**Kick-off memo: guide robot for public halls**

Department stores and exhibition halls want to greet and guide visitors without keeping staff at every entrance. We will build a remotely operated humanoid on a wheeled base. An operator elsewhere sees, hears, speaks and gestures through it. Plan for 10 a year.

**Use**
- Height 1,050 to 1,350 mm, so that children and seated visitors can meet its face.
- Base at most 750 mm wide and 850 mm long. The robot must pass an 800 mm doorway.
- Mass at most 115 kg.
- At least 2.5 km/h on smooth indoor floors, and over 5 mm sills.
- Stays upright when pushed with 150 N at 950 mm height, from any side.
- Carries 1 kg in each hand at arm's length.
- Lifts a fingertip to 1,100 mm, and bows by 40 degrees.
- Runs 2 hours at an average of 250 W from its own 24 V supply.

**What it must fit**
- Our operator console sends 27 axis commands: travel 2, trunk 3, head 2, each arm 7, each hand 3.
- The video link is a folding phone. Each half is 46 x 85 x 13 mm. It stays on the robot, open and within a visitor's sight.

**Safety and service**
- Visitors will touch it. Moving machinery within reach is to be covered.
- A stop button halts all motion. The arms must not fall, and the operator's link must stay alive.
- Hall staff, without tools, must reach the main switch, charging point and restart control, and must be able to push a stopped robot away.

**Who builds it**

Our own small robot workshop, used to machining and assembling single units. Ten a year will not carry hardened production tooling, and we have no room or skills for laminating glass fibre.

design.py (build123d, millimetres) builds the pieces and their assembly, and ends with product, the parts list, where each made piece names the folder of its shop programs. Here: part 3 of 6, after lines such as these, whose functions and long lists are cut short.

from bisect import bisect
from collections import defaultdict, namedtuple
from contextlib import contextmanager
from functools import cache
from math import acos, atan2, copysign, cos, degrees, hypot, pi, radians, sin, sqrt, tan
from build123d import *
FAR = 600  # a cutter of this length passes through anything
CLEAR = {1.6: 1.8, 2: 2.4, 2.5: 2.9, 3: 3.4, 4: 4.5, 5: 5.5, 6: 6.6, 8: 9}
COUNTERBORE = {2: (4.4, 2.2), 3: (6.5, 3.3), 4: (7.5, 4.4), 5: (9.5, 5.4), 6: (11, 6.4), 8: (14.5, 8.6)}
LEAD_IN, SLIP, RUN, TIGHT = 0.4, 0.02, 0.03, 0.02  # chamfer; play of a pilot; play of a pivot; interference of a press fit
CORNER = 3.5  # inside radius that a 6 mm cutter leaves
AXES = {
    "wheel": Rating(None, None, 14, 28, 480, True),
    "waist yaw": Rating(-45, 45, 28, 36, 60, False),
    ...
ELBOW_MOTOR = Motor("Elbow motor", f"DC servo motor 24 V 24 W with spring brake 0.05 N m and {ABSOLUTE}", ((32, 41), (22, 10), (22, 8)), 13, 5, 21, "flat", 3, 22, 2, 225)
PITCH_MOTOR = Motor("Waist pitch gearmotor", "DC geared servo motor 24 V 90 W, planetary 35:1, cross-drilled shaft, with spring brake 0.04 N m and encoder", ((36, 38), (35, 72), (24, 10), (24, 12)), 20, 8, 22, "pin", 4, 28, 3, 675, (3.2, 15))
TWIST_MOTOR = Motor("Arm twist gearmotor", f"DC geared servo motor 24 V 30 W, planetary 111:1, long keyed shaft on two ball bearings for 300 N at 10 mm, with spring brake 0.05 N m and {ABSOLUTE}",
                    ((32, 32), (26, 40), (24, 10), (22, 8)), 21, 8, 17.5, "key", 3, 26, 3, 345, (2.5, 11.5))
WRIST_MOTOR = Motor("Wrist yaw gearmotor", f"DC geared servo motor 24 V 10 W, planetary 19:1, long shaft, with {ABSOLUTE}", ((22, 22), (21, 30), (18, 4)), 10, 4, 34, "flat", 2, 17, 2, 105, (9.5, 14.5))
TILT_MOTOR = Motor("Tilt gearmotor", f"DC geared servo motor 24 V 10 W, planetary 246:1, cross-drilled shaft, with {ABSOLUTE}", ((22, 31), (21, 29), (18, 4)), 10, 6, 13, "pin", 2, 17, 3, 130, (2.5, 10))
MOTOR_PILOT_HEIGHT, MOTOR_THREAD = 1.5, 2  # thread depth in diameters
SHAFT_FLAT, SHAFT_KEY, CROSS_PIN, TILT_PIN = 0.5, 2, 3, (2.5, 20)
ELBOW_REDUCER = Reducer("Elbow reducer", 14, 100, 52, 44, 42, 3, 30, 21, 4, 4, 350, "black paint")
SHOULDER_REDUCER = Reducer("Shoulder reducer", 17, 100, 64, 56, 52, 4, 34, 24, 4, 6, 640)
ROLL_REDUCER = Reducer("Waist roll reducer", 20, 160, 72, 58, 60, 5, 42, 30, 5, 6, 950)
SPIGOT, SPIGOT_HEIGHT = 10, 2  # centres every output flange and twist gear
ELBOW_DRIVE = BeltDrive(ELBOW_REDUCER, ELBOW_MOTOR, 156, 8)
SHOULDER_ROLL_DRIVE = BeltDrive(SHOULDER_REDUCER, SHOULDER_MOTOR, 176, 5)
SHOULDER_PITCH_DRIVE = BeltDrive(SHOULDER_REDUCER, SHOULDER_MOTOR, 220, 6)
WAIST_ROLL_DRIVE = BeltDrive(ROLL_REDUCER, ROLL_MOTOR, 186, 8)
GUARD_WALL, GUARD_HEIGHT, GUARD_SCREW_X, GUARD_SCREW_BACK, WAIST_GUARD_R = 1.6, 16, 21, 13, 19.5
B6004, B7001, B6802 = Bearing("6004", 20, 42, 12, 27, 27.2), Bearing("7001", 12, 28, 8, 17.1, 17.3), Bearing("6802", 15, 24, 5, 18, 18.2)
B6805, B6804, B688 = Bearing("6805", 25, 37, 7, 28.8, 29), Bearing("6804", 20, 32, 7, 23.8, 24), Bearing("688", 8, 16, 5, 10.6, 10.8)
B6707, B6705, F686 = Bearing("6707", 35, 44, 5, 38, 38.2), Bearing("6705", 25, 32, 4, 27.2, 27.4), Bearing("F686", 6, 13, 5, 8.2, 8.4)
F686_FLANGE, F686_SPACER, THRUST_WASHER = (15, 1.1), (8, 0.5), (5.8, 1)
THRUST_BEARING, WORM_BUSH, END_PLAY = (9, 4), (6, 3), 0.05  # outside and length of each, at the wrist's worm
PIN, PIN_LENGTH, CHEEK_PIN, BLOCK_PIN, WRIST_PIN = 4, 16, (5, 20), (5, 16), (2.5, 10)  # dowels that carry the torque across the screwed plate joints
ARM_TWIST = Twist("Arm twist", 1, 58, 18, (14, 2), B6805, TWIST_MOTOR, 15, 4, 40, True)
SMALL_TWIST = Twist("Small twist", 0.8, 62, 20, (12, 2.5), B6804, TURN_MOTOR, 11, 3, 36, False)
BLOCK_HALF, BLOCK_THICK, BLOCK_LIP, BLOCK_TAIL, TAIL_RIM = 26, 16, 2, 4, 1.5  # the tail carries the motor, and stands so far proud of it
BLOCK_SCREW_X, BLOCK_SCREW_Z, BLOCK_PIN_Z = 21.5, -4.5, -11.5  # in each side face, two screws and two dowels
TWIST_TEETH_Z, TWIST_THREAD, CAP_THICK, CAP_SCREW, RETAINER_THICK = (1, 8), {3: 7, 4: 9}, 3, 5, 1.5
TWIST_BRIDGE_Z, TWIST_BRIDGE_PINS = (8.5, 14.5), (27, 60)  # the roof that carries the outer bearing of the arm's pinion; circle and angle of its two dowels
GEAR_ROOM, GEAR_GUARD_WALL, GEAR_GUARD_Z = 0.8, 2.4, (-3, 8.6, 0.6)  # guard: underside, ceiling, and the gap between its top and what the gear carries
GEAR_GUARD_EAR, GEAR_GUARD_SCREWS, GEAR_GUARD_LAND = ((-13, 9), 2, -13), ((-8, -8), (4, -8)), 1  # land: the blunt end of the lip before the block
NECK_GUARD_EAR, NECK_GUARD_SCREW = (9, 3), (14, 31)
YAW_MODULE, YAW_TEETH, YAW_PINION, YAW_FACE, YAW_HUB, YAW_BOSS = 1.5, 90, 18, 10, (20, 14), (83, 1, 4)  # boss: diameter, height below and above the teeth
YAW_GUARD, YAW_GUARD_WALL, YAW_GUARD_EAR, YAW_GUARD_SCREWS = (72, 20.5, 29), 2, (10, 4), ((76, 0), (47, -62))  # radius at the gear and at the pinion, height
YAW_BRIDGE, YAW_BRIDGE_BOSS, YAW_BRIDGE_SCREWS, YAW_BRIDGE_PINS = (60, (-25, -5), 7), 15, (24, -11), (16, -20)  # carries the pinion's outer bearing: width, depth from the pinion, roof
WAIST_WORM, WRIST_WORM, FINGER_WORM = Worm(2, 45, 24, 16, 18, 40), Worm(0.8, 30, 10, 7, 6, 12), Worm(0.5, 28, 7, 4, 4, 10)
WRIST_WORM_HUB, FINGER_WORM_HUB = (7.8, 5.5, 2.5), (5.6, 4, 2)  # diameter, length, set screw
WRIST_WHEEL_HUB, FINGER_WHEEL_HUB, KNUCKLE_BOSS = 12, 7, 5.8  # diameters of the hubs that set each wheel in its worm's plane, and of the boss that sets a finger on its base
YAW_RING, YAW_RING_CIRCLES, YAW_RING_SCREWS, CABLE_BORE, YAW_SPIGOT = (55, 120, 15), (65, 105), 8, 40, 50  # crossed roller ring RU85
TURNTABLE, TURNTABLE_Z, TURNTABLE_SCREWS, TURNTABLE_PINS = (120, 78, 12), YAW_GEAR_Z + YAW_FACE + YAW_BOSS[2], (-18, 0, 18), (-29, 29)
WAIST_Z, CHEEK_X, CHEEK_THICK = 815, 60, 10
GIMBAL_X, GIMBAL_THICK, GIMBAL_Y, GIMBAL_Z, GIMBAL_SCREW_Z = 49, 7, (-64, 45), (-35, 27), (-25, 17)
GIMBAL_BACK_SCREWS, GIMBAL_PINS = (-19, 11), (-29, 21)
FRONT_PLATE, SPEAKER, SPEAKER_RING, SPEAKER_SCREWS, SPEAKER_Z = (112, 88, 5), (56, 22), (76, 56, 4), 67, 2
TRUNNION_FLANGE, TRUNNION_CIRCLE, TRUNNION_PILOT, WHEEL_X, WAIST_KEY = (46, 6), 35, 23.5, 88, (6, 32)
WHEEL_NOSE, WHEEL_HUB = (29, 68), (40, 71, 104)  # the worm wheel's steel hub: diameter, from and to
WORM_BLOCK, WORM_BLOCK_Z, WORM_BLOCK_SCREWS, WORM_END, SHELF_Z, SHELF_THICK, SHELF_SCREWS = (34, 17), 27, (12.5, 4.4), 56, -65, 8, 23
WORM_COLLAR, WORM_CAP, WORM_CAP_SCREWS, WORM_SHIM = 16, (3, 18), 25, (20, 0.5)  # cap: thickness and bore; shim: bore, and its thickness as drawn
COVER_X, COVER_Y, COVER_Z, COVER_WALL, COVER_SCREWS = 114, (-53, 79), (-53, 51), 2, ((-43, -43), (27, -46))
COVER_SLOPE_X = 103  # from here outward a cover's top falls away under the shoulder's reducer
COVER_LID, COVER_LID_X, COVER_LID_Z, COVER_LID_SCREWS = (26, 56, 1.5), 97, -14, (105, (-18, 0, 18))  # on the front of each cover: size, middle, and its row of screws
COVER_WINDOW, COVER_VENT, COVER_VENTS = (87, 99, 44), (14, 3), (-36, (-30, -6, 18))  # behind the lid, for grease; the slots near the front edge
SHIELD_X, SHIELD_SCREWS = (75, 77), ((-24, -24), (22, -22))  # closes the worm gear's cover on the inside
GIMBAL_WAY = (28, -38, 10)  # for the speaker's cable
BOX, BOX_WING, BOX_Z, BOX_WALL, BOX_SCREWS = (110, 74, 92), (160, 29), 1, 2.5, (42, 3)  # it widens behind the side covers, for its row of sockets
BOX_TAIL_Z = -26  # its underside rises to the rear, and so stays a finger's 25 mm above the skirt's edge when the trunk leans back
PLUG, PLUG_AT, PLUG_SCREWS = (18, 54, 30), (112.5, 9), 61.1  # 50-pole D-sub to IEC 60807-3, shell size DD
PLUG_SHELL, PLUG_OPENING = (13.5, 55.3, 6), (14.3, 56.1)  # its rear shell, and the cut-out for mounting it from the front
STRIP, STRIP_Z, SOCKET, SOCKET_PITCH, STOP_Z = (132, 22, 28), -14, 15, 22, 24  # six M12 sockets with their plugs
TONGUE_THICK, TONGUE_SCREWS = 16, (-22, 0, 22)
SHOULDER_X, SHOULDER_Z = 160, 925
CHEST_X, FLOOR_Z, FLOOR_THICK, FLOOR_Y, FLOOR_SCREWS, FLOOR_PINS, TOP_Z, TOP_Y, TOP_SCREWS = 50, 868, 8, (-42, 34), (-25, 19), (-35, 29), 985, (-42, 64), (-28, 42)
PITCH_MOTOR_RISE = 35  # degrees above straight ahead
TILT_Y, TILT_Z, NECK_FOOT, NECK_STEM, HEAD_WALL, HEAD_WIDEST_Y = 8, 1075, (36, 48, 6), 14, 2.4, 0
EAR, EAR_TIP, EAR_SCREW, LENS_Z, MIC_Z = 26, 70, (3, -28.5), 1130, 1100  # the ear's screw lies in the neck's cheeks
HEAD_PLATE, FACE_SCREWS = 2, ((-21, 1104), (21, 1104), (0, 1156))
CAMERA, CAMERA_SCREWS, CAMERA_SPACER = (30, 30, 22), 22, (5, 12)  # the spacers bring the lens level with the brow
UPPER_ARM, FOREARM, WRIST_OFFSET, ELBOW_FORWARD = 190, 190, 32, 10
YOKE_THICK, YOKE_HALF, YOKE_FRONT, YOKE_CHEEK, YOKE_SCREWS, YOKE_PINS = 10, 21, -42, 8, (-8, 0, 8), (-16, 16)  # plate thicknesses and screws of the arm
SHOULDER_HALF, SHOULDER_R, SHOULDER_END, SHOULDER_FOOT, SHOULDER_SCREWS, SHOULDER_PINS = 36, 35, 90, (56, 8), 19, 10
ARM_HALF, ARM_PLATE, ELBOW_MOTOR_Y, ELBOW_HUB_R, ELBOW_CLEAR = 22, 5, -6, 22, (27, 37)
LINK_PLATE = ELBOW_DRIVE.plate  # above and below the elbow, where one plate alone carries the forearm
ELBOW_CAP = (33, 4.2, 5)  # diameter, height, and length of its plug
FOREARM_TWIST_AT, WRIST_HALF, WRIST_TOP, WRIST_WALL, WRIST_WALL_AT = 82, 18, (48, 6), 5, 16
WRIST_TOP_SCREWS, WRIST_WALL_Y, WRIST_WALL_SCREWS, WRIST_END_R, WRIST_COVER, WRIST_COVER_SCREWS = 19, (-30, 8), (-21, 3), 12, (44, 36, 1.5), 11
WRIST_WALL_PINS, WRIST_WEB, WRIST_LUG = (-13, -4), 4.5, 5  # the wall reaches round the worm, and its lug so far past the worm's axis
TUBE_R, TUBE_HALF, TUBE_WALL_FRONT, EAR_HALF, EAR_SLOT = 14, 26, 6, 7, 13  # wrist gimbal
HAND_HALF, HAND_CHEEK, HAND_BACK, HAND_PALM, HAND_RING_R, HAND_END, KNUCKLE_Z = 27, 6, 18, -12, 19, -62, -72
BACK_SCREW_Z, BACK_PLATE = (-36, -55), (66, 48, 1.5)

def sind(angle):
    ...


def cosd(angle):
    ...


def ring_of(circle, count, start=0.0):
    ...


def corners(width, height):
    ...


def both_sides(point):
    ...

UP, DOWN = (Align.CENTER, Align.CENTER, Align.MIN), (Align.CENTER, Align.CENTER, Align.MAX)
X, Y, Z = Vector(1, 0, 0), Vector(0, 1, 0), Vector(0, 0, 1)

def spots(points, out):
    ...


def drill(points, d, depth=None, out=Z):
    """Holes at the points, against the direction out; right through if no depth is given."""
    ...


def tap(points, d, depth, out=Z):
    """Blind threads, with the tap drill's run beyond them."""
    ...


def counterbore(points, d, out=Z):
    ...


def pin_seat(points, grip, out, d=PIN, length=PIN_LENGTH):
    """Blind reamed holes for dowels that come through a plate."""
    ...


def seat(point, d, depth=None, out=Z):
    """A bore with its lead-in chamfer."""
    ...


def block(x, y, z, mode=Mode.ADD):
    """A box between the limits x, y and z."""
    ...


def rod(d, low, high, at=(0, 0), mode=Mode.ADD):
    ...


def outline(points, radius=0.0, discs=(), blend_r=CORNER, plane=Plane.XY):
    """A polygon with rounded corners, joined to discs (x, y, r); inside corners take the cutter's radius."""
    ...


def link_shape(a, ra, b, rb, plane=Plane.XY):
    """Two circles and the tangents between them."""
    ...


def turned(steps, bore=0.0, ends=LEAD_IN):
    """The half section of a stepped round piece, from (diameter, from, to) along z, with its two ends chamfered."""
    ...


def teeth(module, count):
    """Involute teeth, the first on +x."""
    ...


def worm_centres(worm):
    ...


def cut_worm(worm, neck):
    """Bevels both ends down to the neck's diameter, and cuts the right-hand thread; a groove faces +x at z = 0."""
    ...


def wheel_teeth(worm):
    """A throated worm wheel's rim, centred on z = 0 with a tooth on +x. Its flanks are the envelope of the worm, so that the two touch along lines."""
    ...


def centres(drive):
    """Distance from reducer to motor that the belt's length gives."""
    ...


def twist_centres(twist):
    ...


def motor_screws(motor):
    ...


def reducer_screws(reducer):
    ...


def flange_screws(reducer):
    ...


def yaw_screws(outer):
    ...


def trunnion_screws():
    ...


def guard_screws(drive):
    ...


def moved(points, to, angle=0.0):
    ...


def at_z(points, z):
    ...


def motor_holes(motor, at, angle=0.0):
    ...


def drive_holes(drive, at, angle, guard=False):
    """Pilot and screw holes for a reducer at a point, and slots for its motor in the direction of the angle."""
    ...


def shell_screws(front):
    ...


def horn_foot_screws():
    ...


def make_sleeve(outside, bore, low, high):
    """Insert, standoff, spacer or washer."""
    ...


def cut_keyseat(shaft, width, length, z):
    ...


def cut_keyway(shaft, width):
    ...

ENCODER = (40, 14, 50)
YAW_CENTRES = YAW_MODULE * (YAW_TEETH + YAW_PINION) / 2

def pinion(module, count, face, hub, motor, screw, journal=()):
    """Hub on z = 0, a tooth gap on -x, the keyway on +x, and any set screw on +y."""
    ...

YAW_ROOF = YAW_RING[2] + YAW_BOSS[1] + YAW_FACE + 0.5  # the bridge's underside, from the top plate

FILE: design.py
def yaw_guard(side):
    """Half of the case round the yaw gear and its pinion; it stands on the top plate."""
    (large, small, high), nose, screws = YAW_GUARD, (0, -YAW_CENTRES), [(side * x, y) for x, y in YAW_GUARD_SCREWS]
    with BuildPart() as part:
        extrude(link_shape((0, 0), large, nose, small), amount=high)
        for at in screws:
            rod(YAW_GUARD_EAR[0], 0, YAW_GUARD_EAR[1], at)
        extrude(link_shape((0, 0), large - YAW_GUARD_WALL, nose, small - YAW_GUARD_WALL), amount=high - YAW_GUARD_WALL, mode=Mode.SUBTRACT)
        drill([(0, 0)], YAW_BOSS[0] + 2 * GEAR_ROOM), drill(screws, CLEAR[3])
        block((-FAR, FAR), (nose[1] + YAW_BRIDGE[1][1] + 0.5, -FAR), (-FAR, FAR), Mode.SUBTRACT)  # the bridge closes the case here
        extrude(link_shape(nose, YAW_BRIDGE_BOSS + 0.5, (0, nose[1] - 10), small, Plane.XY.offset(YAW_ROOF - 0.5)), amount=high, mode=Mode.SUBTRACT)
        block((side * 0.2, -side * FAR), (-FAR, FAR), (-FAR, FAR), Mode.SUBTRACT)
    return part.part


def make_yaw_guard_left():
    return yaw_guard(1)


def make_yaw_guard_right():
    return yaw_guard(-1)


def make_turntable():
    wide, deep, thick = TURNTABLE
    with BuildPart() as part:
        extrude(outline([(-wide / 2, -deep / 2), (wide / 2, -deep / 2), (wide / 2, deep / 2), (-wide / 2, deep / 2)], 5), amount=thick)
        seat((0, 0, thick), CABLE_BORE)
        seat((0, 0, 0), YAW_SPIGOT + SLIP, SPIGOT_HEIGHT + 0.5, -Z)
        counterbore(at_z(yaw_screws(outer=False), thick), 5)
        for side in (1, -1):
            tap([(side * wide / 2, y, thick / 2) for y in TURNTABLE_SCREWS], 5, 12, X * side)
            pin_seat([(side * wide / 2, y, thick / 2) for y in TURNTABLE_PINS], CHEEK_THICK, X * side, *CHEEK_PIN)
    return part.part


CHEEK_FOOT = TURNTABLE_Z - WAIST_Z
WORM_Y = worm_centres(WAIST_WORM)


def worm_block_screws():
    return [(WORM_Y + a * WORM_BLOCK_SCREWS[0], b * (WORM_BLOCK_Z + WORM_BLOCK_SCREWS[1])) for a in (1, -1) for b in (1, -1)]


def worm_block_pins():
    return [(WORM_Y, way * (WORM_BLOCK_Z + WORM_BLOCK_SCREWS[1])) for way in (1, -1)]


def shelf_screws():
    return [(WORM_Y + side * SHELF_SCREWS, SHELF_Z + SHELF_THICK / 2) for side in (1, -1)]


def cheek(drive):
    """An upright of the waist yoke, around the pitch axis. The drive cheek has its inner face on z = 0, the sensor cheek its outer face."""
    rear = [(WORM_Y + 28, SHELF_Z - 3), (WORM_Y + 28, SHELF_Z + 11), (WORM_Y + 17, -46), (WORM_Y + 17, 46), (WORM_Y - 17, 46), (WORM_Y - 17, 34), (26, 26)] if drive else [(36, -20), (16, 26)]
    inner, out = (0, -Z) if drive else (CHEEK_THICK, Z)
    with BuildPart() as part:
        extrude(outline([(-36, CHEEK_FOOT), (36, CHEEK_FOOT), (36, -80), *rear, (-16, 26), (-50, -30), (-50, -54), (-36, -74)], 3), amount=CHEEK_THICK)
        drill([(0, 0)], WHEEL_NOSE[0] + 1)
        seat((0, 0, inner), B6804.d - TIGHT, B6804.width, out)
        drill([(y, CHEEK_FOOT + TURNTABLE[2] / 2) for y in TURNTABLE_SCREWS], CLEAR[5])
        drill([(y, CHEEK_FOOT + TURNTABLE[2] / 2) for y in TURNTABLE_PINS], CHEEK_PIN[0] + SLIP)
        drill([(0, -74)], 34)
        drill(COVER_SCREWS, 4)
        if drive:
            drill(worm_block_screws(), 5), drill(worm_block_pins(), BLOCK_PIN[0] + SLIP), drill(shelf_screws(), 4), drill(SHIELD_SCREWS, 3)
        else:
            drill(ring_of(ENCODER[2], 2), 3)
    return part.part


def make_drive_cheek():
    return cheek(True)


def make_sensor_cheek():
    return cheek(False)


GIMBAL_BACK = GIMBAL_Y[1] + WAIST_ROLL_DRIVE.plate


def make_gimbal_side():
    with BuildPart() as part:
        extrude(outline([(GIMBAL_Y[0], GIMBAL_Z[0]), (GIMBAL_BACK, GIMBAL_Z[0]), (GIMBAL_BACK, GIMBAL_Z[1]), (GIMBAL_Y[0], GIMBAL_Z[1])], 2), amount=GIMBAL_THICK / 2, both=True)
        drill([(0, 0)], TRUNNION_PILOT + SLIP)
        drill(trunnion_screws(), 5)
        drill([((GIMBAL_Y[1] + GIMBAL_BACK) / 2, z) for z in GIMBAL_BACK_SCREWS], CLEAR[4])
        drill([((GIMBAL_Y[1] + GIMBAL_BACK) / 2, z) for z in GIMBAL_PINS], PIN + SLIP)
        tap([(GIMBAL_Y[0], z, 0) for z in GIMBAL_SCREW_Z], 4, 10.5, -X)
    return part.part


def make_gimbal_back():
    drive = WAIST_ROLL_DRIVE
    with BuildPart() as part:
        extrude(outline([(-GIMBAL_X, GIMBAL_Z[1]), (-GIMBAL_X, GIMBAL_Z[0]), (-16, -centres(drive) - 18), (16, -centres(drive) - 18), (GIMBAL_X, GIMBAL_Z[0]), (GIMBAL_X, GIMBAL_Z[1])], 2,
                        [(0, 0, drive.reducer.d / 2 + 1)]), amount=drive.plate / 2, both=True)
        drive_holes(drive, (0, 0), -90, guard=True)
        drill([(side * BOX_SCREWS[0], BOX_SCREWS[1]) for side in (1, -1)], 4)
        drill([GIMBAL_WAY[:2]], GIMBAL_WAY[2])
        for side in (1, -1):
            tap([(side * GIMBAL_X, z, 0) for z in GIMBAL_BACK_SCREWS], 4, 10.5, X * side)
            pin_seat([(side * GIMBAL_X, z, 0) for z in GIMBAL_PINS], GIMBAL_THICK, X * side)
    return part.part


def make_gimbal_front():
    wide, high, thick = FRONT_PLATE
    with BuildPart() as part:
        with BuildSketch():
            with Locations((0, -3)):
                RectangleRounded(wide + 4, high, 5)
        extrude(amount=thick)
        drill([(0, SPEAKER_Z)], SPEAKER[0])
        drill(moved(ring_of(SPEAKER_SCREWS, 4, 45), (0, SPEAKER_Z)), 2.5)
        drill([(side * (GIMBAL_X + GIMBAL_THICK / 2), z) for side in (1, -1) for z in GIMBAL_SCREW_Z], CLEAR[4])
    return part.part


def make_speaker_ring():
    with BuildPart() as part:
        revolve(turned([(SPEAKER_RING[0], 0, SPEAKER_RING[2])], SPEAKER_RING[1], 0.8), Axis.Z)
        drill([(0, 0)], SPEAKER[0] + 4.4, 1.5, -Z)
        drill(ring_of(SPEAKER_SCREWS, 4, 45), CLEAR[2.5])
    return part.part


TRUNNION_END = WHEEL_HUB[2] - GIMBAL_X
WAIST_KEY_AT = (WHEEL_NOSE[1] - GIMBAL_X + TRUNNION_END) / 2


def make_trunnion():
    shoulder, stub = CHEEK_X - GIMBAL_X, WHEEL_NOSE[1] - GIMBAL_X
    with BuildPart() as part:
        revolve(turned([(TRUNNION_FLANGE[0], -TRUNNION_FLANGE[1], 0), (TRUNNION_PILOT, 0, shoulder), (B6804.bore, shoulder, stub), (WAIST_WORM.bore, stub, TRUNNION_END - 0.3)]), Axis.Z)
        drill(trunnion_screws(), CLEAR[5])
        tap([(0, 0, TRUNNION_END - 0.3)], CAP_SCREW, 11)
        cut_keyseat(WAIST_WORM.bore, *WAIST_KEY, WAIST_KEY_AT)
    return part.part


def make_waist_worm_wheel():
    with BuildPart() as part:
        add(wheel_teeth(WAIST_WORM))
        revolve(turned([(WHEEL_NOSE[0], WHEEL_NOSE[1] - WHEEL_X, WHEEL_HUB[1] - WHEEL_X), (WHEEL_HUB[0], WHEEL_HUB[1] - WHEEL_X, WHEEL_HUB[2] - WHEEL_X)]), Axis.Z)
        drill([(0, 0)], WAIST_WORM.bore + SLIP)
        cut_keyway(WAIST_WORM.bore, WAIST_KEY[0])
    return part.part


WORM_PIN_Z, COUPLING_PLAY = SHELF_Z + PITCH_MOTOR.place[1], 0.3  # the gearhead's shaft floats in the worm and on the pin, which passes on torque only


WORM_BEARING_Z = WORM_BLOCK_Z + WORM_BLOCK[1] - WORM_SHIM[1] - B7001.width


def make_waist_worm():
    worm = WAIST_WORM
    with BuildPart() as part:
        revolve(turned([(B7001.bore, -WORM_END, -WORM_BEARING_Z), (WORM_COLLAR, -WORM_BEARING_Z, -worm.length / 2), (worm.d + 2 * worm.module, -worm.length / 2, worm.length / 2),
                        (WORM_COLLAR, worm.length / 2, WORM_BEARING_Z), (B7001.bore, WORM_BEARING_Z, WORM_BEARING_Z + B7001.width)]), Axis.Z)
        cut_worm(worm, WORM_COLLAR + 2)
        drill([(0, 0, -WORM_END)], PITCH_MOTOR.shaft + COUPLING_PLAY, 15, -Z)
        drill([(0, 0, WORM_PIN_Z)], CROSS_PIN - TIGHT, out=X)
    return part.part


WORM_FOOT = CHEEK_X + CHEEK_THICK - WHEEL_X


def make_worm_block():
    """The worm's thrust always pushes a block outward, so its screws lie at the inner end, far from the edge that it would tip about. The bearing slides in from the outer end."""
    wide, high = WORM_BLOCK
    with BuildPart() as part:
        extrude(outline([(WORM_FOOT, -wide / 2), (wide / 2, -wide / 2), (wide / 2, wide / 2), (WORM_FOOT, wide / 2)], 1), amount=high)
        drill([(0, 0)], WORM_COLLAR + 1)
        seat((0, 0, high), B7001.d + SLIP, WORM_SHIM[1] + B7001.width + 0.4)
        tap(at_z(corners(WORM_CAP_SCREWS, WORM_CAP_SCREWS), high), 3, 6)
        drill([(0, side * WORM_BLOCK_SCREWS[0], WORM_BLOCK_SCREWS[1]) for side in (1, -1)], CLEAR[5], out=X)
        drill([(WORM_FOOT, 0, WORM_BLOCK_SCREWS[1])], BLOCK_PIN[0] - TIGHT, -WORM_FOOT, -X)  # a dowel sets the centre distance, and takes the thrust
    return part.part


def make_worm_cap():
    """Holds a bearing's outer ring through its shim; the upper shim is chosen last, for no end play and a worm that still turns by hand."""
    with BuildPart() as part:
        with BuildSketch():
            RectangleRounded(WORM_BLOCK[0], WORM_BLOCK[0], 2)
        extrude(amount=WORM_CAP[0])
        drill([(0, 0)], WORM_CAP[1]), drill(corners(WORM_CAP_SCREWS, WORM_CAP_SCREWS), CLEAR[3])
    return part.part


SHELF_BAR = 8


def make_motor_shelf():
    with BuildPart() as part:
        extrude(outline([(WORM_FOOT, -SHELF_SCREWS - 5), (WORM_FOOT + SHELF_BAR, -SHELF_SCREWS - 5), (WORM_FOOT + SHELF_BAR, SHELF_SCREWS + 5), (WORM_FOOT, SHELF_SCREWS + 5)], 1,
                        [(0, 0, 17.8)]), amount=SHELF_THICK)
        motor_holes(PITCH_MOTOR, (0, 0))
        drill([(0, side * SHELF_SCREWS, SHELF_THICK / 2) for side in (1, -1)], CLEAR[4], out=X)
    return part.part


def under_chest(inset=0.0):
    """The room that the chest leaves a side cover as it bows and rolls: round about the pitch axis, and falling outward."""
    bow, roll, top = AXES["waist pitch"].high, AXES["waist roll"].high, COVER_Z[1] - inset
    knee = -top * tan(radians(bow / 2))
    with BuildPart() as part:
        with BuildSketch(Plane.YZ.offset(COVER_SLOPE_X)) as section:
            Polygon((FAR, top), (knee, top), (knee - FAR * cosd(bow), top - FAR * sind(bow)), (FAR, -FAR), align=None)
            fillet(section.vertices().sort_by_distance((0, 0))[0], top)
        extrude(section.sketch, amount=-COVER_SLOPE_X)
        extrude(section.sketch, amount=COVER_X - COVER_SLOPE_X, taper=roll)
    return part.part

def make_worm_shield():
    inner, gap = CHEEK_X + CHEEK_THICK, COVER_WALL + 0.5
    front, rear, low, high = COVER_Y[0] + gap, WORM_Y - WORM_BLOCK[0] / 2 - 0.5, COVER_Z[0] + gap, COVER_Z[1] - gap
    with BuildPart() as part:
        extrude(outline([(front, low), (rear, low), (rear, high), (front, high)], 4, plane=Plane.YZ.offset(SHIELD_X[0])), amount=SHIELD_X[1] - SHIELD_X[0])
        add(under_chest(gap), mode=Mode.INTERSECT)
        with spots([(inner, y, z) for y, z in SHIELD_SCREWS], X):
            Cylinder(4.5, SHIELD_X[1] - inner, align=UP)
        drill([(0, 0, 0)], WHEEL_HUB[0] + 2 * GEAR_ROOM, out=X)
        drill([(0, y, z) for y, z in SHIELD_SCREWS], CLEAR[3], out=X)
        for y, z in COVER_SCREWS:  # notches for the cover's posts
            block((0, FAR), (y + 6, -FAR) if y < 0 else (y - 6, y + 6), (z + 6, -FAR), Mode.SUBTRACT)
    return part.part


def lid_screws(out=0.0):
    return [(COVER_LID_SCREWS[0], COVER_Y[0] - out, COVER_LID_Z + z) for z in COVER_LID_SCREWS[1]]


def make_side_cover_lid():
    with BuildPart() as part:
        with BuildSketch():
            RectangleRounded(*COVER_LID[:2], 3)
        extrude(amount=COVER_LID[2])
        drill([(x - COVER_LID_X, z - COVER_LID_Z) for x, _, z in lid_screws()], CLEAR[3])
    return part.part


def side_cover(drive):
    """Drawn on the robot's left, with its open side on the cheek."""
    inner = CHEEK_X + CHEEK_THICK
    with BuildPart() as room:
        extrude(outline([(y + a * COVER_WALL, z + b * COVER_WALL) for (y, a), (z, b) in (((COVER_Y[0], 1), (COVER_Z[0], 1)), ((COVER_Y[1], -1), (COVER_Z[0], 1)),
                                                                                       ((COVER_Y[1], -1), (COVER_Z[1], -1)), ((COVER_Y[0], 1), (COVER_Z[1], -1)))], 4, plane=Plane.YZ),
                amount=COVER_X - COVER_WALL)
        add(under_chest(COVER_WALL), mode=Mode.INTERSECT)
    with BuildPart() as part:
        block((inner, COVER_X), COVER_Y, COVER_Z)
        fillet(part.edges().filter_by(Axis.X), 6)
        chamfer(part.edges().group_by(Axis.X)[-1], 1.5)
        add(under_chest(), mode=Mode.INTERSECT)
        add(room.part, mode=Mode.SUBTRACT)
        block((inner, WHEEL_X + 19), (WORM_Y - 19, WORM_Y + 17), (-FAR, COVER_Z[0] + 6), Mode.SUBTRACT)  # way for the worm, or the sensor's cable
        block((inner, inner + 2.5), (-FAR, FAR), (COVER_Z[1] - 6, FAR), Mode.SUBTRACT)  # room for the chest's roll
        block((inner, SHIELD_X[0]), (-FAR, WORM_Y), (0, FAR), Mode.SUBTRACT)  # and for its side plate as it bows
        with spots([(inner, y, z) for y, z in COVER_SCREWS], X):
            Cylinder(5.2, COVER_X - inner - 1.8, align=UP)
        drill([(0, y, z) for y, z in COVER_SCREWS], CLEAR[4], out=X)
        drill([(COVER_X, y, z) for y, z in COVER_SCREWS], COUNTERBORE[4][0], 6, X)
        with spots(lid_screws(), -Y):
            Cylinder(3.5, 6, align=DOWN)
        drill(lid_screws(), 2.3, 6, -Y)
        block(COVER_WINDOW[:2], (-FAR, COVER_Y[0] + COVER_WALL), (COVER_LID_Z - COVER_WINDOW[2] / 2, COVER_LID_Z + COVER_WINDOW[2] / 2), Mode.SUBTRACT)
        with BuildSketch(Plane.YZ.offset(COVER_X)):
            with Locations(*[(COVER_VENTS[0], z) for z in COVER_VENTS[1]]):
                SlotOverall(*COVER_VENT, rotation=90)
        extrude(amount=-COVER_WALL, mode=Mode.SUBTRACT)
        if not drive:
            mirror(about=Plane.YZ, mode=Mode.REPLACE)
    return part.part


def make_left_side_cover():
    return side_cover(True)


def make_right_side_cover():
    return side_cover(False)


BOX_BACK = GIMBAL_BACK + BOX[1]


def make_waist_box():
    """Open toward the gimbal and underneath, where the harness comes in; it carries the plugs and the stop button."""
    half, low, high, wing = BOX_WING[0] / 2, BOX_Z - BOX[2] / 2, BOX_Z + BOX[2] / 2, BOX_BACK - BOX_WING[1]
    bosses = [(side * BOX_SCREWS[0], GIMBAL_BACK, BOX_SCREWS[1]) for side in (1, -1)]
    strip_screws = [(side * (STRIP[0] / 2 + 5), BOX_BACK, STRIP_Z) for side in (1, -1)]
    with BuildPart() as part:
        extrude(outline([(GIMBAL_BACK, low), (wing, BOX_TAIL_Z), (wing, high), (GIMBAL_BACK, high)], plane=Plane.YZ), amount=BOX[0] / 2, both=True)
        block((-half, half), (wing, BOX_BACK), (BOX_TAIL_Z, high))
        fillet(part.edges().filter_by(Axis.Y).group_by(Axis.Z)[-1], BOX_WALL + 1.5)
        for inside, front in ((BOX[0] / 2 - BOX_WALL, GIMBAL_BACK), (half - BOX_WALL, wing + BOX_WALL)):
            extrude(outline([(-inside, low - 9), (inside, low - 9), (inside, high - BOX_WALL), (-inside, high - BOX_WALL)], 1.5, plane=Plane.XZ.offset(-front)),
                    amount=front + BOX_WALL - BOX_BACK, mode=Mode.SUBTRACT)
        with spots(bosses, Y):
            Cylinder(5.5, BOX[1], align=UP)
        drill(bosses, CLEAR[4], out=Y)
        drill([(x, y + 8, z) for x, y, z in bosses], COUNTERBORE[4][0], FAR, -Y)
        with spots(strip_screws, Y):
            Cylinder(3.5, 8, align=DOWN)
        drill(strip_screws, 2.3, 8, Y)
        drill([(0, PLUG_AT[0], PLUG_AT[1] + side * PLUG_SCREWS / 2) for side in (1, -1)], 3.2, out=X)
        for side in (1, -1):
            block((side * BOX[0] / 2, side * FAR), *((at - size / 2, at + size / 2) for at, size in zip(PLUG_AT, PLUG_OPENING)), Mode.SUBTRACT)
        block((-STRIP[0] / 2 + 2, STRIP[0] / 2 - 2), (BOX_BACK - BOX_WALL, FAR), (STRIP_Z - 8, STRIP_Z + 8), Mode.SUBTRACT)
        drill([(0, BOX_BACK, STOP_Z)], 16.3, 2 * BOX_WALL, Y)
        block((-22, 22), (GIMBAL_BACK, GIMBAL_BACK + 12), (high - 2 * BOX_WALL, FAR), Mode.SUBTRACT)  # cable way to the chest
    return part.part


TONGUE_Y_BACK = GIMBAL_Y[1] - ROLL_REDUCER.length


def make_tongue():
    top = FLOOR_Z - WAIST_Z
    with BuildPart() as part:
        extrude(outline([(-20, -8), (20, -8), (32, top - 12), (32, top), (-32, top), (-32, top - 12)], 2, [(0, 0, 25)]), amount=TONGUE_THICK)
        drill([(0, 0)], SPIGOT + SLIP)
        counterbore(at_z(flange_screws(ROLL_REDUCER), TONGUE_THICK), ROLL_REDUCER.flange_screw)
        tap([(x, top, TONGUE_THICK / 2) for x in TONGUE_SCREWS], 6, 14, Y)
    return part.part


# ---------------------------------------------------------------- chest frame and neck
def make_chest_floor():
    with BuildPart() as part:
        extrude(outline([(-CHEST_X, FLOOR_Y[0]), (CHEST_X, FLOOR_Y[0]), (CHEST_X, FLOOR_Y[1]), (-CHEST_X, FLOOR_Y[1])], 2), amount=FLOOR_THICK)
        drill([(x, TONGUE_Y_BACK - TONGUE_THICK / 2) for x in TONGUE_SCREWS], CLEAR[6])
        drill([(0, 12)], 30)
        for side in (1, -1):
            tap([(side * CHEST_X, y, FLOOR_THICK / 2) for y in FLOOR_SCREWS], 4, 11.5, X * side)
            pin_seat([(side * CHEST_X, y, FLOOR_THICK / 2) for y in FLOOR_PINS], SHOULDER_PITCH_DRIVE.plate, X * side)
    return part.part


def chest_side_screws():
    return [(y, FLOOR_Z + FLOOR_THICK / 2 - SHOULDER_Z) for y in FLOOR_SCREWS] + [(y, TOP_Z - BLOCK_THICK / 2 - SHOULDER_Z) for y in TOP_SCREWS]


def make_chest_side():
    drive, low, high = SHOULDER_PITCH_DRIVE, FLOOR_Z - SHOULDER_Z, TOP_Z - SHOULDER_Z
    with BuildPart() as part:
        extrude(outline([(FLOOR_Y[0], low), (FLOOR_Y[1], low), (FLOOR_Y[1], 0), (50, 40), (50, high), (-74, high), (-82, high - 10), (-82, 32), (FLOOR_Y[0], -20)], 3), amount=drive.plate / 2, both=True)
        drive_holes(drive, (0, 0), 180 - PITCH_MOTOR_RISE)
        drill(chest_side_screws() + [(y, high - BLOCK_THICK / 2) for y in horn_foot_screws()], CLEAR[4])
        drill([(y, low + FLOOR_THICK / 2) for y in FLOOR_PINS], PIN + SLIP)
    return part.part


def retainer_screws(twist):
    return ring_of(twist.bearing.d + 10, 2, 135)


def twist_motor_screws(twist):
    return moved(motor_screws(twist.motor), (twist_centres(twist), 0), 180)  # none lies under the gear


def cut_twist_seat(twist):
    """The bearing seat and the motor's recess of a twist axis: gear side on z = 0, motor toward +x."""
    motor, at = twist.motor, (twist_centres(twist), 0)
    drill([(0, 0)], twist.bearing.d - 3)
    seat((0, 0, -BLOCK_THICK), twist.bearing.d, BLOCK_THICK - BLOCK_LIP, -Z)
    tap(at_z(retainer_screws(twist), -BLOCK_THICK), 3, 5.5, -Z)
    rod(motor.stages[0][0] + 1, -BLOCK_THICK, -BLOCK_TAIL, at, Mode.SUBTRACT)
    motor_holes(motor, at, 180)
    if twist.bridge:
        drill(moved(twist_bridge_pins(), at), WRIST_PIN[0] + SLIP)
    else:
        drill(twist_motor_screws(twist), *COUNTERBORE[motor.screw])


def neck_guard_screws():
    return [(NECK_GUARD_SCREW[0], side * NECK_GUARD_SCREW[1]) for side in (1, -1)]


def make_chest_top():
    with BuildPart() as part:
        extrude(outline([(TOP_Y[0] - TILT_Y, -CHEST_X), (TOP_Y[1] - TILT_Y, -CHEST_X), (TOP_Y[1] - TILT_Y, CHEST_X), (TOP_Y[0] - TILT_Y, CHEST_X)], 2), amount=-BLOCK_THICK)
        cut_twist_seat(SMALL_TWIST)
        drill([(-4, side * 35) for side in (1, -1)], 12)  # cable ways to the head
        drill([(y - TILT_Y, x) for front in (True, False) for x, y in shell_screws(front)], 4)
        tap(neck_guard_screws(), 3, 6)
        for side in (1, -1):
            tap([(y - TILT_Y, side * CHEST_X, -BLOCK_THICK / 2) for y in TOP_SCREWS], 4, 11.5, Y * side)
            tap([(y - TILT_Y, side * CHEST_X, -BLOCK_THICK / 2) for y in horn_foot_screws()], 4, 10.5, Y * side)
    return part.part


def gear_rooms(twist):
    """Radii of the room round a twist gear and round its pinion."""
    return [twist.module * (count / 2 + 1) + GEAR_ROOM for count in (twist.teeth, twist.pinion)]


def gear_boss(twist):
    return twist.circle + 8


def make_neck_gear_guard():
    """A closed cap over the neck's gear and pinion; only the gear's smooth boss turns in its roof."""
    (_, ceiling, gap), (large, small), motor, (ear, thick) = GEAR_GUARD_Z, gear_rooms(SMALL_TWIST), (twist_centres(SMALL_TWIST), 0), NECK_GUARD_EAR
    with BuildPart() as part:
        extrude(link_shape((0, 0), large + GEAR_GUARD_WALL, motor, small + GEAR_GUARD_WALL), amount=SMALL_TWIST.gap - gap)
        chamfer(part.edges().group_by(Axis.Z)[-1], 1)
        for at in neck_guard_screws():
            extrude(link_shape((0, 0), ear, at, ear / 2), amount=thick)
        extrude(link_shape((0, 0), large, motor, small), amount=ceiling, mode=Mode.SUBTRACT)
        drill([(0, 0)], gear_boss(SMALL_TWIST) + 2 * GEAR_ROOM), drill(neck_guard_screws(), CLEAR[3])
    return part.part


def cut_tilt_tube():
    """The bore for a tilt gearmotor along z, with its face screws below and the bearing's journal above."""
    revolve(turned([(B6705.inner - 0.2, TUBE_HALF - 1, HAND_HALF + 1), (B6705.bore - SLIP, HAND_HALF + 1, HAND_HALF + 1 + B6705.width)], ends=0), Axis.Z)
    rod(TILT_MOTOR.stages[0][0] + 0.2, TUBE_WALL_FRONT - TUBE_HALF, FAR, mode=Mode.SUBTRACT)
    drill([(0, 0)], TILT_MOTOR.pilot + SLIP)
    counterbore(at_z(motor_screws(TILT_MOTOR), -TUBE_HALF), TILT_MOTOR.screw, -Z)


def make_neck_post():
    """Tilt axis along z; the foot lies toward -x."""
    foot, (wide, long, thick), stem = TOP_Z + SMALL_TWIST.gap - TILT_Z, NECK_FOOT, NECK_STEM / 2
    with BuildPart() as part:
        extrude(outline([(0, -stem), (0, stem), (foot + thick, stem), (foot + thick, long / 2), (foot, long / 2), (foot, -long / 2), (foot + thick, -long / 2), (foot + thick, -stem)], 1,
                        [(0, 0, TUBE_R)], 5.5), amount=wide / 2, both=True)
        rod(2 * TUBE_R, -TUBE_HALF, TUBE_HALF)
        cut_tilt_tube()
        drill([(foot, 0, 0)], SPIGOT + SLIP, 4, -X)
        drill([(foot, side * SMALL_TWIST.circle / 2, 0) for side in (1, -1)], CLEAR[SMALL_TWIST.screw], 2 * thick, -X)
    return part.part


HAND_PLUG_SCREWS, HAND_PLUG_Z = 2 * HAND_HALF + HAND_CHEEK, BACK_SCREW_Z[0]


def back_screws():
    return [(side * (HAND_HALF + HAND_CHEEK / 2), z) for side in (1, -1) for z in BACK_SCREW_Z]


def make_head_plate():
    """Seen from the front, with heights from the tilt axis."""
    half = HAND_HALF + HAND_CHEEK + 1
    with BuildPart() as part:
        extrude(outline([(-half, 18), (half, 18), (half, 64), (8, 88), (-8, 88), (-half, 64)], 3), amount=HEAD_PLATE)
        drill([(x, -z) for x, z in back_screws()], CLEAR[2.5])
        drill([(x, z - TILT_Z) for x, z in FACE_SCREWS], CLEAR[3])
        drill([(side * CAMERA_SCREWS / 2, LENS_Z - TILT_Z) for side in (1, -1)], CLEAR[2.5])
        drill([(0, LENS_Z - TILT_Z)], 8.5), drill([(0, MIC_Z - TILT_Z + 4)], 6.1)
    return part.part


# ---------------------------------------------------------------- arm
YOKE_X = CHEST_X + SHOULDER_PITCH_DRIVE.plate + SHOULDER_REDUCER.length - SHOULDER_X  # inner face of the root, from the shoulder's centre
YOKE_BOSS = SHOULDER_HALF - SHOULDER_REDUCER.length - YOKE_FRONT


def make_yoke_root():
    with BuildPart() as part:
        extrude(link_shape((0, 0), YOKE_HALF, (YOKE_FRONT, 0), YOKE_HALF), amount=YOKE_THICK)
        block((YOKE_FRONT, -FAR), (-FAR, FAR), (-FAR, FAR), Mode.SUBTRACT)
        drill([(0, 0)], SPIGOT + SLIP)
        counterbore(at_z(flange_screws(SHOULDER_REDUCER), YOKE_THICK), SHOULDER_REDUCER.flange_screw)
        tap([(YOKE_FRONT, z, YOKE_THICK / 2) for z in YOKE_SCREWS], 4, 10, -X)
        pin_seat([(YOKE_FRONT, z, YOKE_THICK / 2) for z in YOKE_PINS], YOKE_CHEEK, -X)
    return part.part


def make_yoke_cheek():
    """Outer face on z = 0; its boss carries the bearing of the shoulder's front plate, and reaches on to the roll reducer."""
    with BuildPart() as part:
        extrude(link_shape((0, 0), YOKE_HALF - 1, (YOKE_X, 0), YOKE_HALF), amount=YOKE_CHEEK)
        block((YOKE_X, -FAR), (-FAR, FAR), (-FAR, FAR), Mode.SUBTRACT)
        rod(B6707.inner - 0.4, 0, YOKE_CHEEK - YOKE_FRONT - SHOULDER_HALF - ARM_PLATE)
        rod(B6707.bore - SLIP, 0, YOKE_CHEEK + YOKE_BOSS)
        drill([(0, 0)], SPIGOT + SLIP)
        counterbore(flange_screws(SHOULDER_REDUCER), SHOULDER_REDUCER.flange_screw, -Z)
        drill([(YOKE_X + YOKE_THICK / 2, z) for z in YOKE_SCREWS], CLEAR[4])
        drill([(YOKE_X + YOKE_THICK / 2, z) for z in YOKE_PINS], PIN + SLIP)
    return part.part


def shoulder_screws(apart=SHOULDER_SCREWS):
    return [(side * apart, SHOULDER_FOOT[1] / 2 - SHOULDER_END) for side in (1, -1)]


def shoulder_plate(rear):
    with BuildPart() as part:
        extrude(link_shape((0, 0), SHOULDER_R, (0, -SHOULDER_END), SHOULDER_FOOT[0] / 2), amount=ARM_PLATE / 2, both=True)
        block((-FAR, FAR), (-SHOULDER_END, -FAR), (-FAR, FAR), Mode.SUBTRACT)
        drill(shoulder_screws(), CLEAR[4])
        if rear:
            drive_holes(SHOULDER_ROLL_DRIVE, (0, 0), -90, guard=True)
            drill(shoulder_screws(SHOULDER_PINS), PIN + SLIP)
        else:
            drill([(0, 0)], B6707.d + SLIP)
    return part.part


def make_shoulder_front():
    return shoulder_plate(False)


def make_shoulder_back():
    return shoulder_plate(True)


def twist_screws(twist):
    return ring_of(twist.circle, 4, 45)


def make_shoulder_foot():
    wide, thick = SHOULDER_FOOT
    with BuildPart() as part:
        extrude(outline([(-SHOULDER_HALF, -wide / 2), (SHOULDER_HALF, -wide / 2), (SHOULDER_HALF, wide / 2), (-SHOULDER_HALF, wide / 2)], 1), amount=thick)
        drill([(0, 0)], SPIGOT + SLIP), drill(twist_screws(ARM_TWIST), CLEAR[ARM_TWIST.screw])
        for side in (1, -1):
            tap([(side * SHOULDER_HALF, y, thick / 2) for y in (SHOULDER_SCREWS, -SHOULDER_SCREWS)], 4, 10.5, X * side)
        pin_seat([(SHOULDER_HALF, y, thick / 2) for y in (SHOULDER_PINS, -SHOULDER_PINS)], ARM_PLATE, X)
    return part.part


def block_side(z):
    """The two places at a height in a twist block's side face."""
    return both_sides((BLOCK_SCREW_X, z))


def tail_r(twist):
    return twist.motor.stages[0][0] / 2 + TAIL_RIM


def twist_block(twist):
    motor, r = twist_centres(twist), tail_r(twist)
    with BuildPart() as part:
        with BuildSketch():
            RectangleRounded(2 * BLOCK_HALF, 2 * ARM_HALF, 0.5)
        extrude(amount=-BLOCK_THICK)
        with BuildSketch() as tail:
            RectangleRounded(2 * BLOCK_HALF, 2 * ARM_HALF, 0.5)
            with Locations((motor / 2, 0)):
                SlotCenterToCenter(motor, 2 * r)
            fillet([v for v in tail.vertices() if abs(v.X - BLOCK_HALF) + abs(abs(v.Y) - r) < 1e-3], CORNER)
        extrude(amount=-BLOCK_TAIL)
        cut_twist_seat(twist)
        for side in (1, -1):
            tap([(x, side * ARM_HALF, z) for x, z in block_side(BLOCK_SCREW_Z)], 4, 9.5, Y * side)
            pin_seat([(x, side * ARM_HALF, z) for x, z in block_side(BLOCK_PIN_Z)], LINK_PLATE, Y * side)
    return part.part


def twist_gear(twist):
    """Gear and spindle in one; z = 0 is the face of the bearing block."""
    bearing, (low, high), end = twist.bearing, TWIST_TEETH_Z, 0.2 - BLOCK_THICK
    with BuildPart() as part:
        extrude(Plane.XY.offset(low) * teeth(twist.module, twist.teeth), amount=high - low)
        revolve(turned([(bearing.bore, end, -BLOCK_LIP), (bearing.inner - 0.3, -BLOCK_LIP, low), (gear_boss(twist), low, twist.gap), (SPIGOT, twist.gap, twist.gap + SPIGOT_HEIGHT)]), Axis.Z)
        tap(at_z(twist_screws(twist), twist.gap), twist.screw, TWIST_THREAD[twist.screw])
        tap([(0, 0, end)], CAP_SCREW, 10, -Z)
    return part.part


PINION_Z = MOTOR_PILOT_HEIGHT + 0.5 - BLOCK_TAIL  # a twist pinion's hub sits close to its gearhead, in the pilot's bore


def twist_pinion(twist):
    """Keyed and bonded on; its top is level with the gear's."""
    return pinion(twist.module, twist.pinion, TWIST_TEETH_Z[1] - PINION_Z - twist.hub[1], twist.hub, twist.motor, 0)


def twist_bridge_pins():
    circle, angle = TWIST_BRIDGE_PINS
    return [(circle / 2 * cosd(angle), side * circle / 2 * sind(angle)) for side in (1, -1)]


def make_arm_twist_bridge():
    """Stands on the block's tail, round the pinion's axis, under the motor's screws. Its bearing takes two thirds of the tooth force off the gearhead."""
    (ceiling, top), gear, screws = TWIST_BRIDGE_Z, (-twist_centres(ARM_TWIST), 0), moved(motor_screws(TWIST_MOTOR), (0, 0), 180)
    with BuildPart() as part:
        rod(2 * tail_r(ARM_TWIST), 0, top)
        rod(gear_boss(ARM_TWIST) + 2 * GEAR_ROOM, 0, top, gear, Mode.SUBTRACT)
        rod(2 * gear_rooms(ARM_TWIST)[0] - 0.6, 0, ceiling, gear, Mode.SUBTRACT)
        rod(TWIST_MOTOR.pilot, 0, ceiling, mode=Mode.SUBTRACT)
        drill([(0, 0)], B688.d - 3)
        drill([(0, 0, ceiling)], B688.d - TIGHT / 2, B688.width, -Z)
        counterbore(at_z(screws, top), TWIST_MOTOR.screw)
        pin_seat(at_z(twist_bridge_pins(), 0), BLOCK_TAIL, -Z, *WRIST_PIN)
    return part.part


def retainer(twist):
    r, ears = twist.bearing.d / 2, retainer_screws(twist)
    with BuildPart() as part:
        for ear in ears:
            extrude(link_shape((0, 0), r + 2, ear, 4), amount=RETAINER_THICK)
        drill([(0, 0)], 2 * r - 3.5), drill(ears, CLEAR[3])
    return part.part


def end_cap(bearing):
    with BuildPart() as part:
        revolve(turned([(bearing.inner - 0.3, 0, CAP_THICK)], CLEAR[CAP_SCREW]), Axis.Z)
    return part.part


def gear_guard(twist, side):
    """Half of the case round a twist gear and its pinion, on the side of +y or -y; its ear is screwed to the arm's plate."""
    (low, ceiling, gap), (ear_x, ear, ear_low), outside, motor = GEAR_GUARD_Z, GEAR_GUARD_EAR, ARM_HALF + LINK_PLATE, (twist_centres(twist), 0)
    large, tail, top = gear_rooms(twist)[0], tail_r(twist) + 0.4, twist.gap - gap
    with BuildPart() as part:
        extrude(link_shape((0, 0), large + GEAR_GUARD_WALL, motor, tail + GEAR_GUARD_WALL, Plane.XY.offset(low)), amount=top - low)
        block(ear_x, (0, side * (outside + ear)), (ear_low, top))
        rod(2 * large, 0, ceiling, mode=Mode.SUBTRACT), rod(2 * tail, low, top if twist.bridge else ceiling, motor, Mode.SUBTRACT)  # a bridge closes the case over its pinion
        drill([(0, 0)], gear_boss(twist) + 2 * GEAR_ROOM)
        block((-BLOCK_HALF - 0.3, BLOCK_HALF + 0.3), (-outside, outside), (-FAR, 0), Mode.SUBTRACT)
        block((0, BLOCK_HALF + 4), (-ARM_HALF, ARM_HALF), (-FAR, 0), Mode.SUBTRACT)
        block((0, motor[0]), (0.2 - tail, tail - 0.2), (-FAR, 0), Mode.SUBTRACT)
        for notch in ((-BLOCK_HALF - 0.3, ear_x[0]), (ear_x[1], BLOCK_HALF + 0.3)):  # on each side of the ear, for the heads of the block's screws
            block(notch, (-FAR, FAR), (-FAR, 0), Mode.SUBTRACT)
        lip_end = sqrt((large + GEAR_GUARD_WALL) ** 2 - (BLOCK_HALF + 0.3 + GEAR_GUARD_LAND) ** 2)
        block((-FAR, -BLOCK_HALF), (side * lip_end, side * FAR), (-FAR, 0), Mode.SUBTRACT)
        drill([(x, 0, z) for x, z in GEAR_GUARD_SCREWS], CLEAR[3], out=Y)
        block((-FAR, FAR), (side * 0.2, -side * FAR), (-FAR, FAR), Mode.SUBTRACT)
    return part.part


def make_arm_gear_guard_left():
    return gear_guard(ARM_TWIST, -1)


def make_arm_gear_guard_right():
    return gear_guard(ARM_TWIST, 1)


def make_forearm_gear_guard_left():
    return gear_guard(SMALL_TWIST, 1)


def make_forearm_gear_guard_right():
    return gear_guard(SMALL_TWIST, -1)


def make_arm_twist_block():
    return twist_block(ARM_TWIST)


def make_arm_twist_gear():
    return twist_gear(ARM_TWIST)


def make_arm_twist_pinion():
    return twist_pinion(ARM_TWIST)


def make_arm_twist_retainer():
    return retainer(ARM_TWIST)


def make_arm_twist_cap():
    return end_cap(B6805)


def make_small_twist_block():
    return twist_block(SMALL_TWIST)


def make_small_twist_gear():
    return twist_gear(SMALL_TWIST)


def make_small_twist_pinion():
    return twist_pinion(SMALL_TWIST)


def make_small_twist_retainer():
    return retainer(SMALL_TWIST)


def make_small_twist_cap():
    return end_cap(B6804)


ARM_BLOCK_Z = -SHOULDER_END - ARM_TWIST.gap
ELBOW_AT = (-ELBOW_FORWARD, -UPPER_ARM)
ELBOW_MOTOR_ANGLE = degrees(acos((ELBOW_MOTOR_Y + ELBOW_FORWARD) / centres(ELBOW_DRIVE)))


def on_upper_arm(points):
    """Places in an upper arm's plate, from their places on its twist block."""
    return moved(points, (0, ARM_BLOCK_Z))


def on_forearm(points):
    return [(y, -FOREARM_TWIST_AT - z) for y, z in points]


def block_holes(on_plate):
    """Holes in an arm's plate for its twist block and its gear guard; the dowels carry the arm's moment."""
    drill(on_plate(block_side(BLOCK_SCREW_Z)), CLEAR[4])
    drill(on_plate(block_side(BLOCK_PIN_Z)), PIN + SLIP)
    drill(on_plate(GEAR_GUARD_SCREWS), 3)


def make_upper_arm_inner():
    y, z = ELBOW_AT
    with BuildPart() as part:
        extrude(outline([(-BLOCK_HALF, ARM_BLOCK_Z), (-BLOCK_HALF, z), (y + 22, z), (BLOCK_HALF, ARM_BLOCK_Z - BLOCK_THICK), (BLOCK_HALF, ARM_BLOCK_Z)], 2, [(y, z, ELBOW_REDUCER.d / 2)]), amount=LINK_PLATE / 2, both=True)
        drive_holes(ELBOW_DRIVE, ELBOW_AT, ELBOW_MOTOR_ANGLE, guard=True)
        block_holes(on_upper_arm)
    return part.part


def make_upper_arm_outer():
    end = ELBOW_AT[1] + ELBOW_CLEAR[0]
    with BuildPart() as part:
        extrude(outline([(-BLOCK_HALF, ARM_BLOCK_Z), (-BLOCK_HALF, end + 14), (-16, end), (17, end), (BLOCK_HALF, ARM_BLOCK_Z - BLOCK_THICK), (BLOCK_HALF, ARM_BLOCK_Z)], 2), amount=LINK_PLATE / 2, both=True)
        drill(moved([(centres(ELBOW_DRIVE), 0)], ELBOW_AT, ELBOW_MOTOR_ANGLE), ELBOW_MOTOR.stages[1][0] + 2)
        block_holes(on_upper_arm)
    return part.part


def make_elbow_outer():
    y = -ELBOW_FORWARD
    with BuildPart() as part:
        extrude(outline([(-BLOCK_HALF, 0), (-BLOCK_HALF, -FOREARM_TWIST_AT), (BLOCK_HALF, -FOREARM_TWIST_AT), (BLOCK_HALF, -34), (y + 16, 0)], 2, [(y, 0, ELBOW_HUB_R)]), amount=LINK_PLATE / 2, both=True)
        drill([(y, 0)], SPIGOT + SLIP), drill(moved(flange_screws(ELBOW_REDUCER), (y, 0)), CLEAR[ELBOW_REDUCER.flange_screw])
        block_holes(on_forearm), drill([(0, -48)], 16)
    return part.part


def make_elbow_inner():
    with BuildPart() as part:
        extrude(outline([(-BLOCK_HALF, -ELBOW_CLEAR[1]), (-BLOCK_HALF, -FOREARM_TWIST_AT), (BLOCK_HALF, -FOREARM_TWIST_AT), (BLOCK_HALF, -ELBOW_CLEAR[1] + 6)], 2), amount=LINK_PLATE / 2, both=True)
        block_holes(on_forearm), drill([(0, -54)], 16)
    return part.part


def make_elbow_cap():
    """Covers the flange's screws; its hollow plug centres it in the plate's pilot bore, and a bead of silicone holds its rim, so that it can be prised off."""
    d, high, plug = ELBOW_CAP
    with BuildPart() as part:
        rod(d, 0, high)
        fillet(part.edges().group_by(Axis.Z)[-1], 1.2)
        rod(d - 2 * GUARD_WALL, 0, high - GUARD_WALL, mode=Mode.SUBTRACT)
        revolve(turned([(SPIGOT - 0.4, -plug, high - 1)], SPIGOT - 3.6), Axis.Z)
    return part.part


def make_shoulder_sleeve():
    """Rounds the shoulder off between its plates, and closes the gap at the roll reducer's flange."""
    return make_sleeve(2 * SHOULDER_R - 1, SHOULDER_REDUCER.d + 0.4, 0.3 - SHOULDER_HALF, SHOULDER_HALF - 0.3)


def guard(drive, large=None):
    large, small = large or drive.reducer.d / 2 + 0.5, drive.motor.stages[0][0] / 2 + 0.5
    with BuildPart() as part:
        extrude(link_shape((0, 0), large, (centres(drive), 0), small), amount=GUARD_HEIGHT)
        chamfer(part.edges().group_by(Axis.Z)[-1], 1.2)
        extrude(link_shape((0, 0), large - GUARD_WALL, (centres(drive), 0), small - GUARD_WALL), amount=GUARD_HEIGHT - GUARD_WALL, mode=Mode.SUBTRACT)
        for at in guard_screws(drive):
            rod(7, 0, GUARD_HEIGHT, at)
        drill(guard_screws(drive), CLEAR[3])
        if large < drive.reducer.circle / 2:
            drill(reducer_screws(drive.reducer), COUNTERBORE[drive.reducer.screw][0] + 1, 3.2, -Z)
    return part.part


def make_elbow_guard():
    return guard(ELBOW_DRIVE)


def make_shoulder_guard():
    return guard(SHOULDER_ROLL_DRIVE)


def make_waist_belt_guard():
    return guard(WAIST_ROLL_DRIVE, WAIST_GUARD_R)


WRIST_TOP_Z = -FOREARM_TWIST_AT - SMALL_TWIST.gap
WRIST_WORM_Y = -worm_centres(WRIST_WORM)
WRIST_WALL_Z = WRIST_WALL_AT - FOREARM
WRIST_LUG_Z = -WRIST_WALL_AT - WRIST_WORM.length / 2 - THRUST_BEARING[1] - END_PLAY  # its top, from the wall's underside


def make_forearm_top():
    deep, thick = WRIST_TOP
    with BuildPart() as part:
        extrude(outline([(-deep / 2, -WRIST_HALF), (deep / 2, -WRIST_HALF), (deep / 2, WRIST_HALF), (-deep / 2, WRIST_HALF)], 1), amount=thick)
        drill([(0, 0)], SPIGOT + SLIP), drill(twist_screws(SMALL_TWIST), CLEAR[SMALL_TWIST.screw])
        for side in (1, -1):
            tap([(x, side * WRIST_HALF, thick / 2) for x in (WRIST_TOP_SCREWS, -WRIST_TOP_SCREWS)], 3, 6, Y * side)
    return part.part


def forearm_side_screws():
    return [(side * WRIST_TOP_SCREWS, WRIST_TOP_Z - WRIST_TOP[1] / 2) for side in (1, -1)], [(y, WRIST_WALL_Z + WRIST_WALL / 2) for y in WRIST_WALL_SCREWS]


def make_forearm_side():
    half, (top, wall) = WRIST_TOP[0] / 2 + 2, forearm_side_screws()
    with BuildPart() as part:
        extrude(outline([(-half, WRIST_TOP_Z), (WRIST_WALL_Y[0], WRIST_WALL_Z + 16), (WRIST_WALL_Y[0], WRIST_WALL_Z - 4), (-7, -FOREARM - WRIST_END_R), (9, -FOREARM - WRIST_END_R),
                         (14, -FOREARM), (half + 6, WRIST_TOP_Z - 16), (half + 6, WRIST_TOP_Z)], 3), amount=ARM_PLATE / 2, both=True)
        drill([(0, -FOREARM)], F686.d - TIGHT / 2), drill(top, CLEAR[3]), drill(wall, CLEAR[2.5])
        drill([(y, WRIST_WALL_Z + WRIST_WALL / 2) for y in WRIST_WALL_PINS], WRIST_PIN[0] + SLIP)
    return part.part


def make_wrist_wall():
    """A bracket round the worm: it takes the thrust at both ends, and its two bushes are bored in line with the motor's pilot."""
    (front, back), bottom, tip, screws = WRIST_WALL_Y, WRIST_LUG_Z - WORM_BUSH[1], WRIST_WORM_Y + WRIST_LUG, moved(motor_screws(WRIST_MOTOR), (0, WRIST_WORM_Y), -90)
    with BuildPart() as part:
        extrude(outline([(back, 0), (back, WRIST_WALL), (front, WRIST_WALL), (front, bottom), (tip, bottom), (tip, WRIST_LUG_Z), (front + WRIST_WEB, WRIST_LUG_Z), (front + WRIST_WEB, 0)], 0.6,
                        plane=Plane.YZ), amount=WRIST_HALF, both=True)
        drill([(0, WRIST_WORM_Y, WRIST_WALL)], WRIST_MOTOR.pilot + SLIP, WRIST_WALL - WORM_BUSH[1])
        drill([(0, WRIST_WORM_Y)], WORM_BUSH[0] - TIGHT)
        drill(screws, CLEAR[WRIST_MOTOR.screw])
        drill(at_z(screws, WRIST_LUG_Z), COUNTERBORE[WRIST_MOTOR.screw][0], WORM_BUSH[1])  # for the driver
        drill([(0, front, (WRIST_WORM.length + WRIST_WORM_HUB[1]) / 2 - WRIST_WALL_AT)], CLEAR[3], WRIST_WEB, -Y)  # for the worm's set screw
        for side in (1, -1):
            tap([(side * WRIST_HALF, y, WRIST_WALL / 2) for y in WRIST_WALL_SCREWS], 2.5, 6, X * side)
            pin_seat([(side * WRIST_HALF, y, WRIST_WALL / 2) for y in WRIST_WALL_PINS], ARM_PLATE, X * side, *WRIST_PIN)
        tap([(side * WRIST_COVER_SCREWS, front, WRIST_WALL / 2) for side in (1, -1)], 2, 4.5, -Y)
    return part.part


def make_wrist_cover():
    with BuildPart() as part:
        with BuildSketch():
            RectangleRounded(*WRIST_COVER[:2], 4)
        extrude(amount=WRIST_COVER[2] / 2, both=True)
        drill([(side * WRIST_COVER_SCREWS, 4) for side in (1, -1)], CLEAR[2])
    return part.part

def small_worm(worm, hub, shaft):
    d, long, screw = hub
    with BuildPart() as part:
        revolve(turned([(worm.d + 2 * worm.module, -worm.length / 2, worm.length / 2), (d, worm.length / 2, worm.length / 2 + long)], ends=0.3), Axis.Z)
        cut_worm(worm, d)
        drill([(0, 0)], shaft + SLIP)
        drill([(-FAR, 0, (worm.length + long) / 2)], screw, FAR, -X)
    return part.part


def make_wrist_worm():
    return small_worm(WRIST_WORM, WRIST_WORM_HUB, WRIST_MOTOR.shaft)


def worm_wheel(worm, hub, low, high):
    """Its hubs end at low and high, from the middle of its teeth."""
    with BuildPart() as part:
        add(wheel_teeth(worm))
        rod(hub, low, high)
        drill([(0, 0)], worm.bore - TIGHT)
    return part.part


def make_wrist_worm_wheel():
    """Fills the gimbal's slot."""
    half = (EAR_SLOT - END_PLAY) / 2
    return worm_wheel(WRIST_WORM, WRIST_WHEEL_HUB, -half, half)


EAR_OUTER = WRIST_HALF - F686_FLANGE[1] - F686_SPACER[1]


def make_wrist_gimbal():
    """Pitch axis along z; the two ears for the yaw axis lie toward +x."""
    top, root, slot = WRIST_OFFSET + EAR_HALF, TUBE_R + 3, EAR_SLOT / 2
    with BuildPart() as part:
        extrude(outline([(0, -9), (root, -EAR_OUTER), (top, -EAR_OUTER), (top, -slot), (root, -slot), (root, slot), (top, slot), (top, EAR_OUTER), (root, EAR_OUTER), (0, 9)], 1,
                        [(0, 0, TUBE_R)], 5.5), amount=EAR_HALF, both=True)
        rod(2 * TUBE_R, -TUBE_HALF, TUBE_HALF)
        cut_tilt_tube()
        drill([(WRIST_OFFSET, 0, 0)], WRIST_WORM.bore - TIGHT, out=Y)
    return part.part
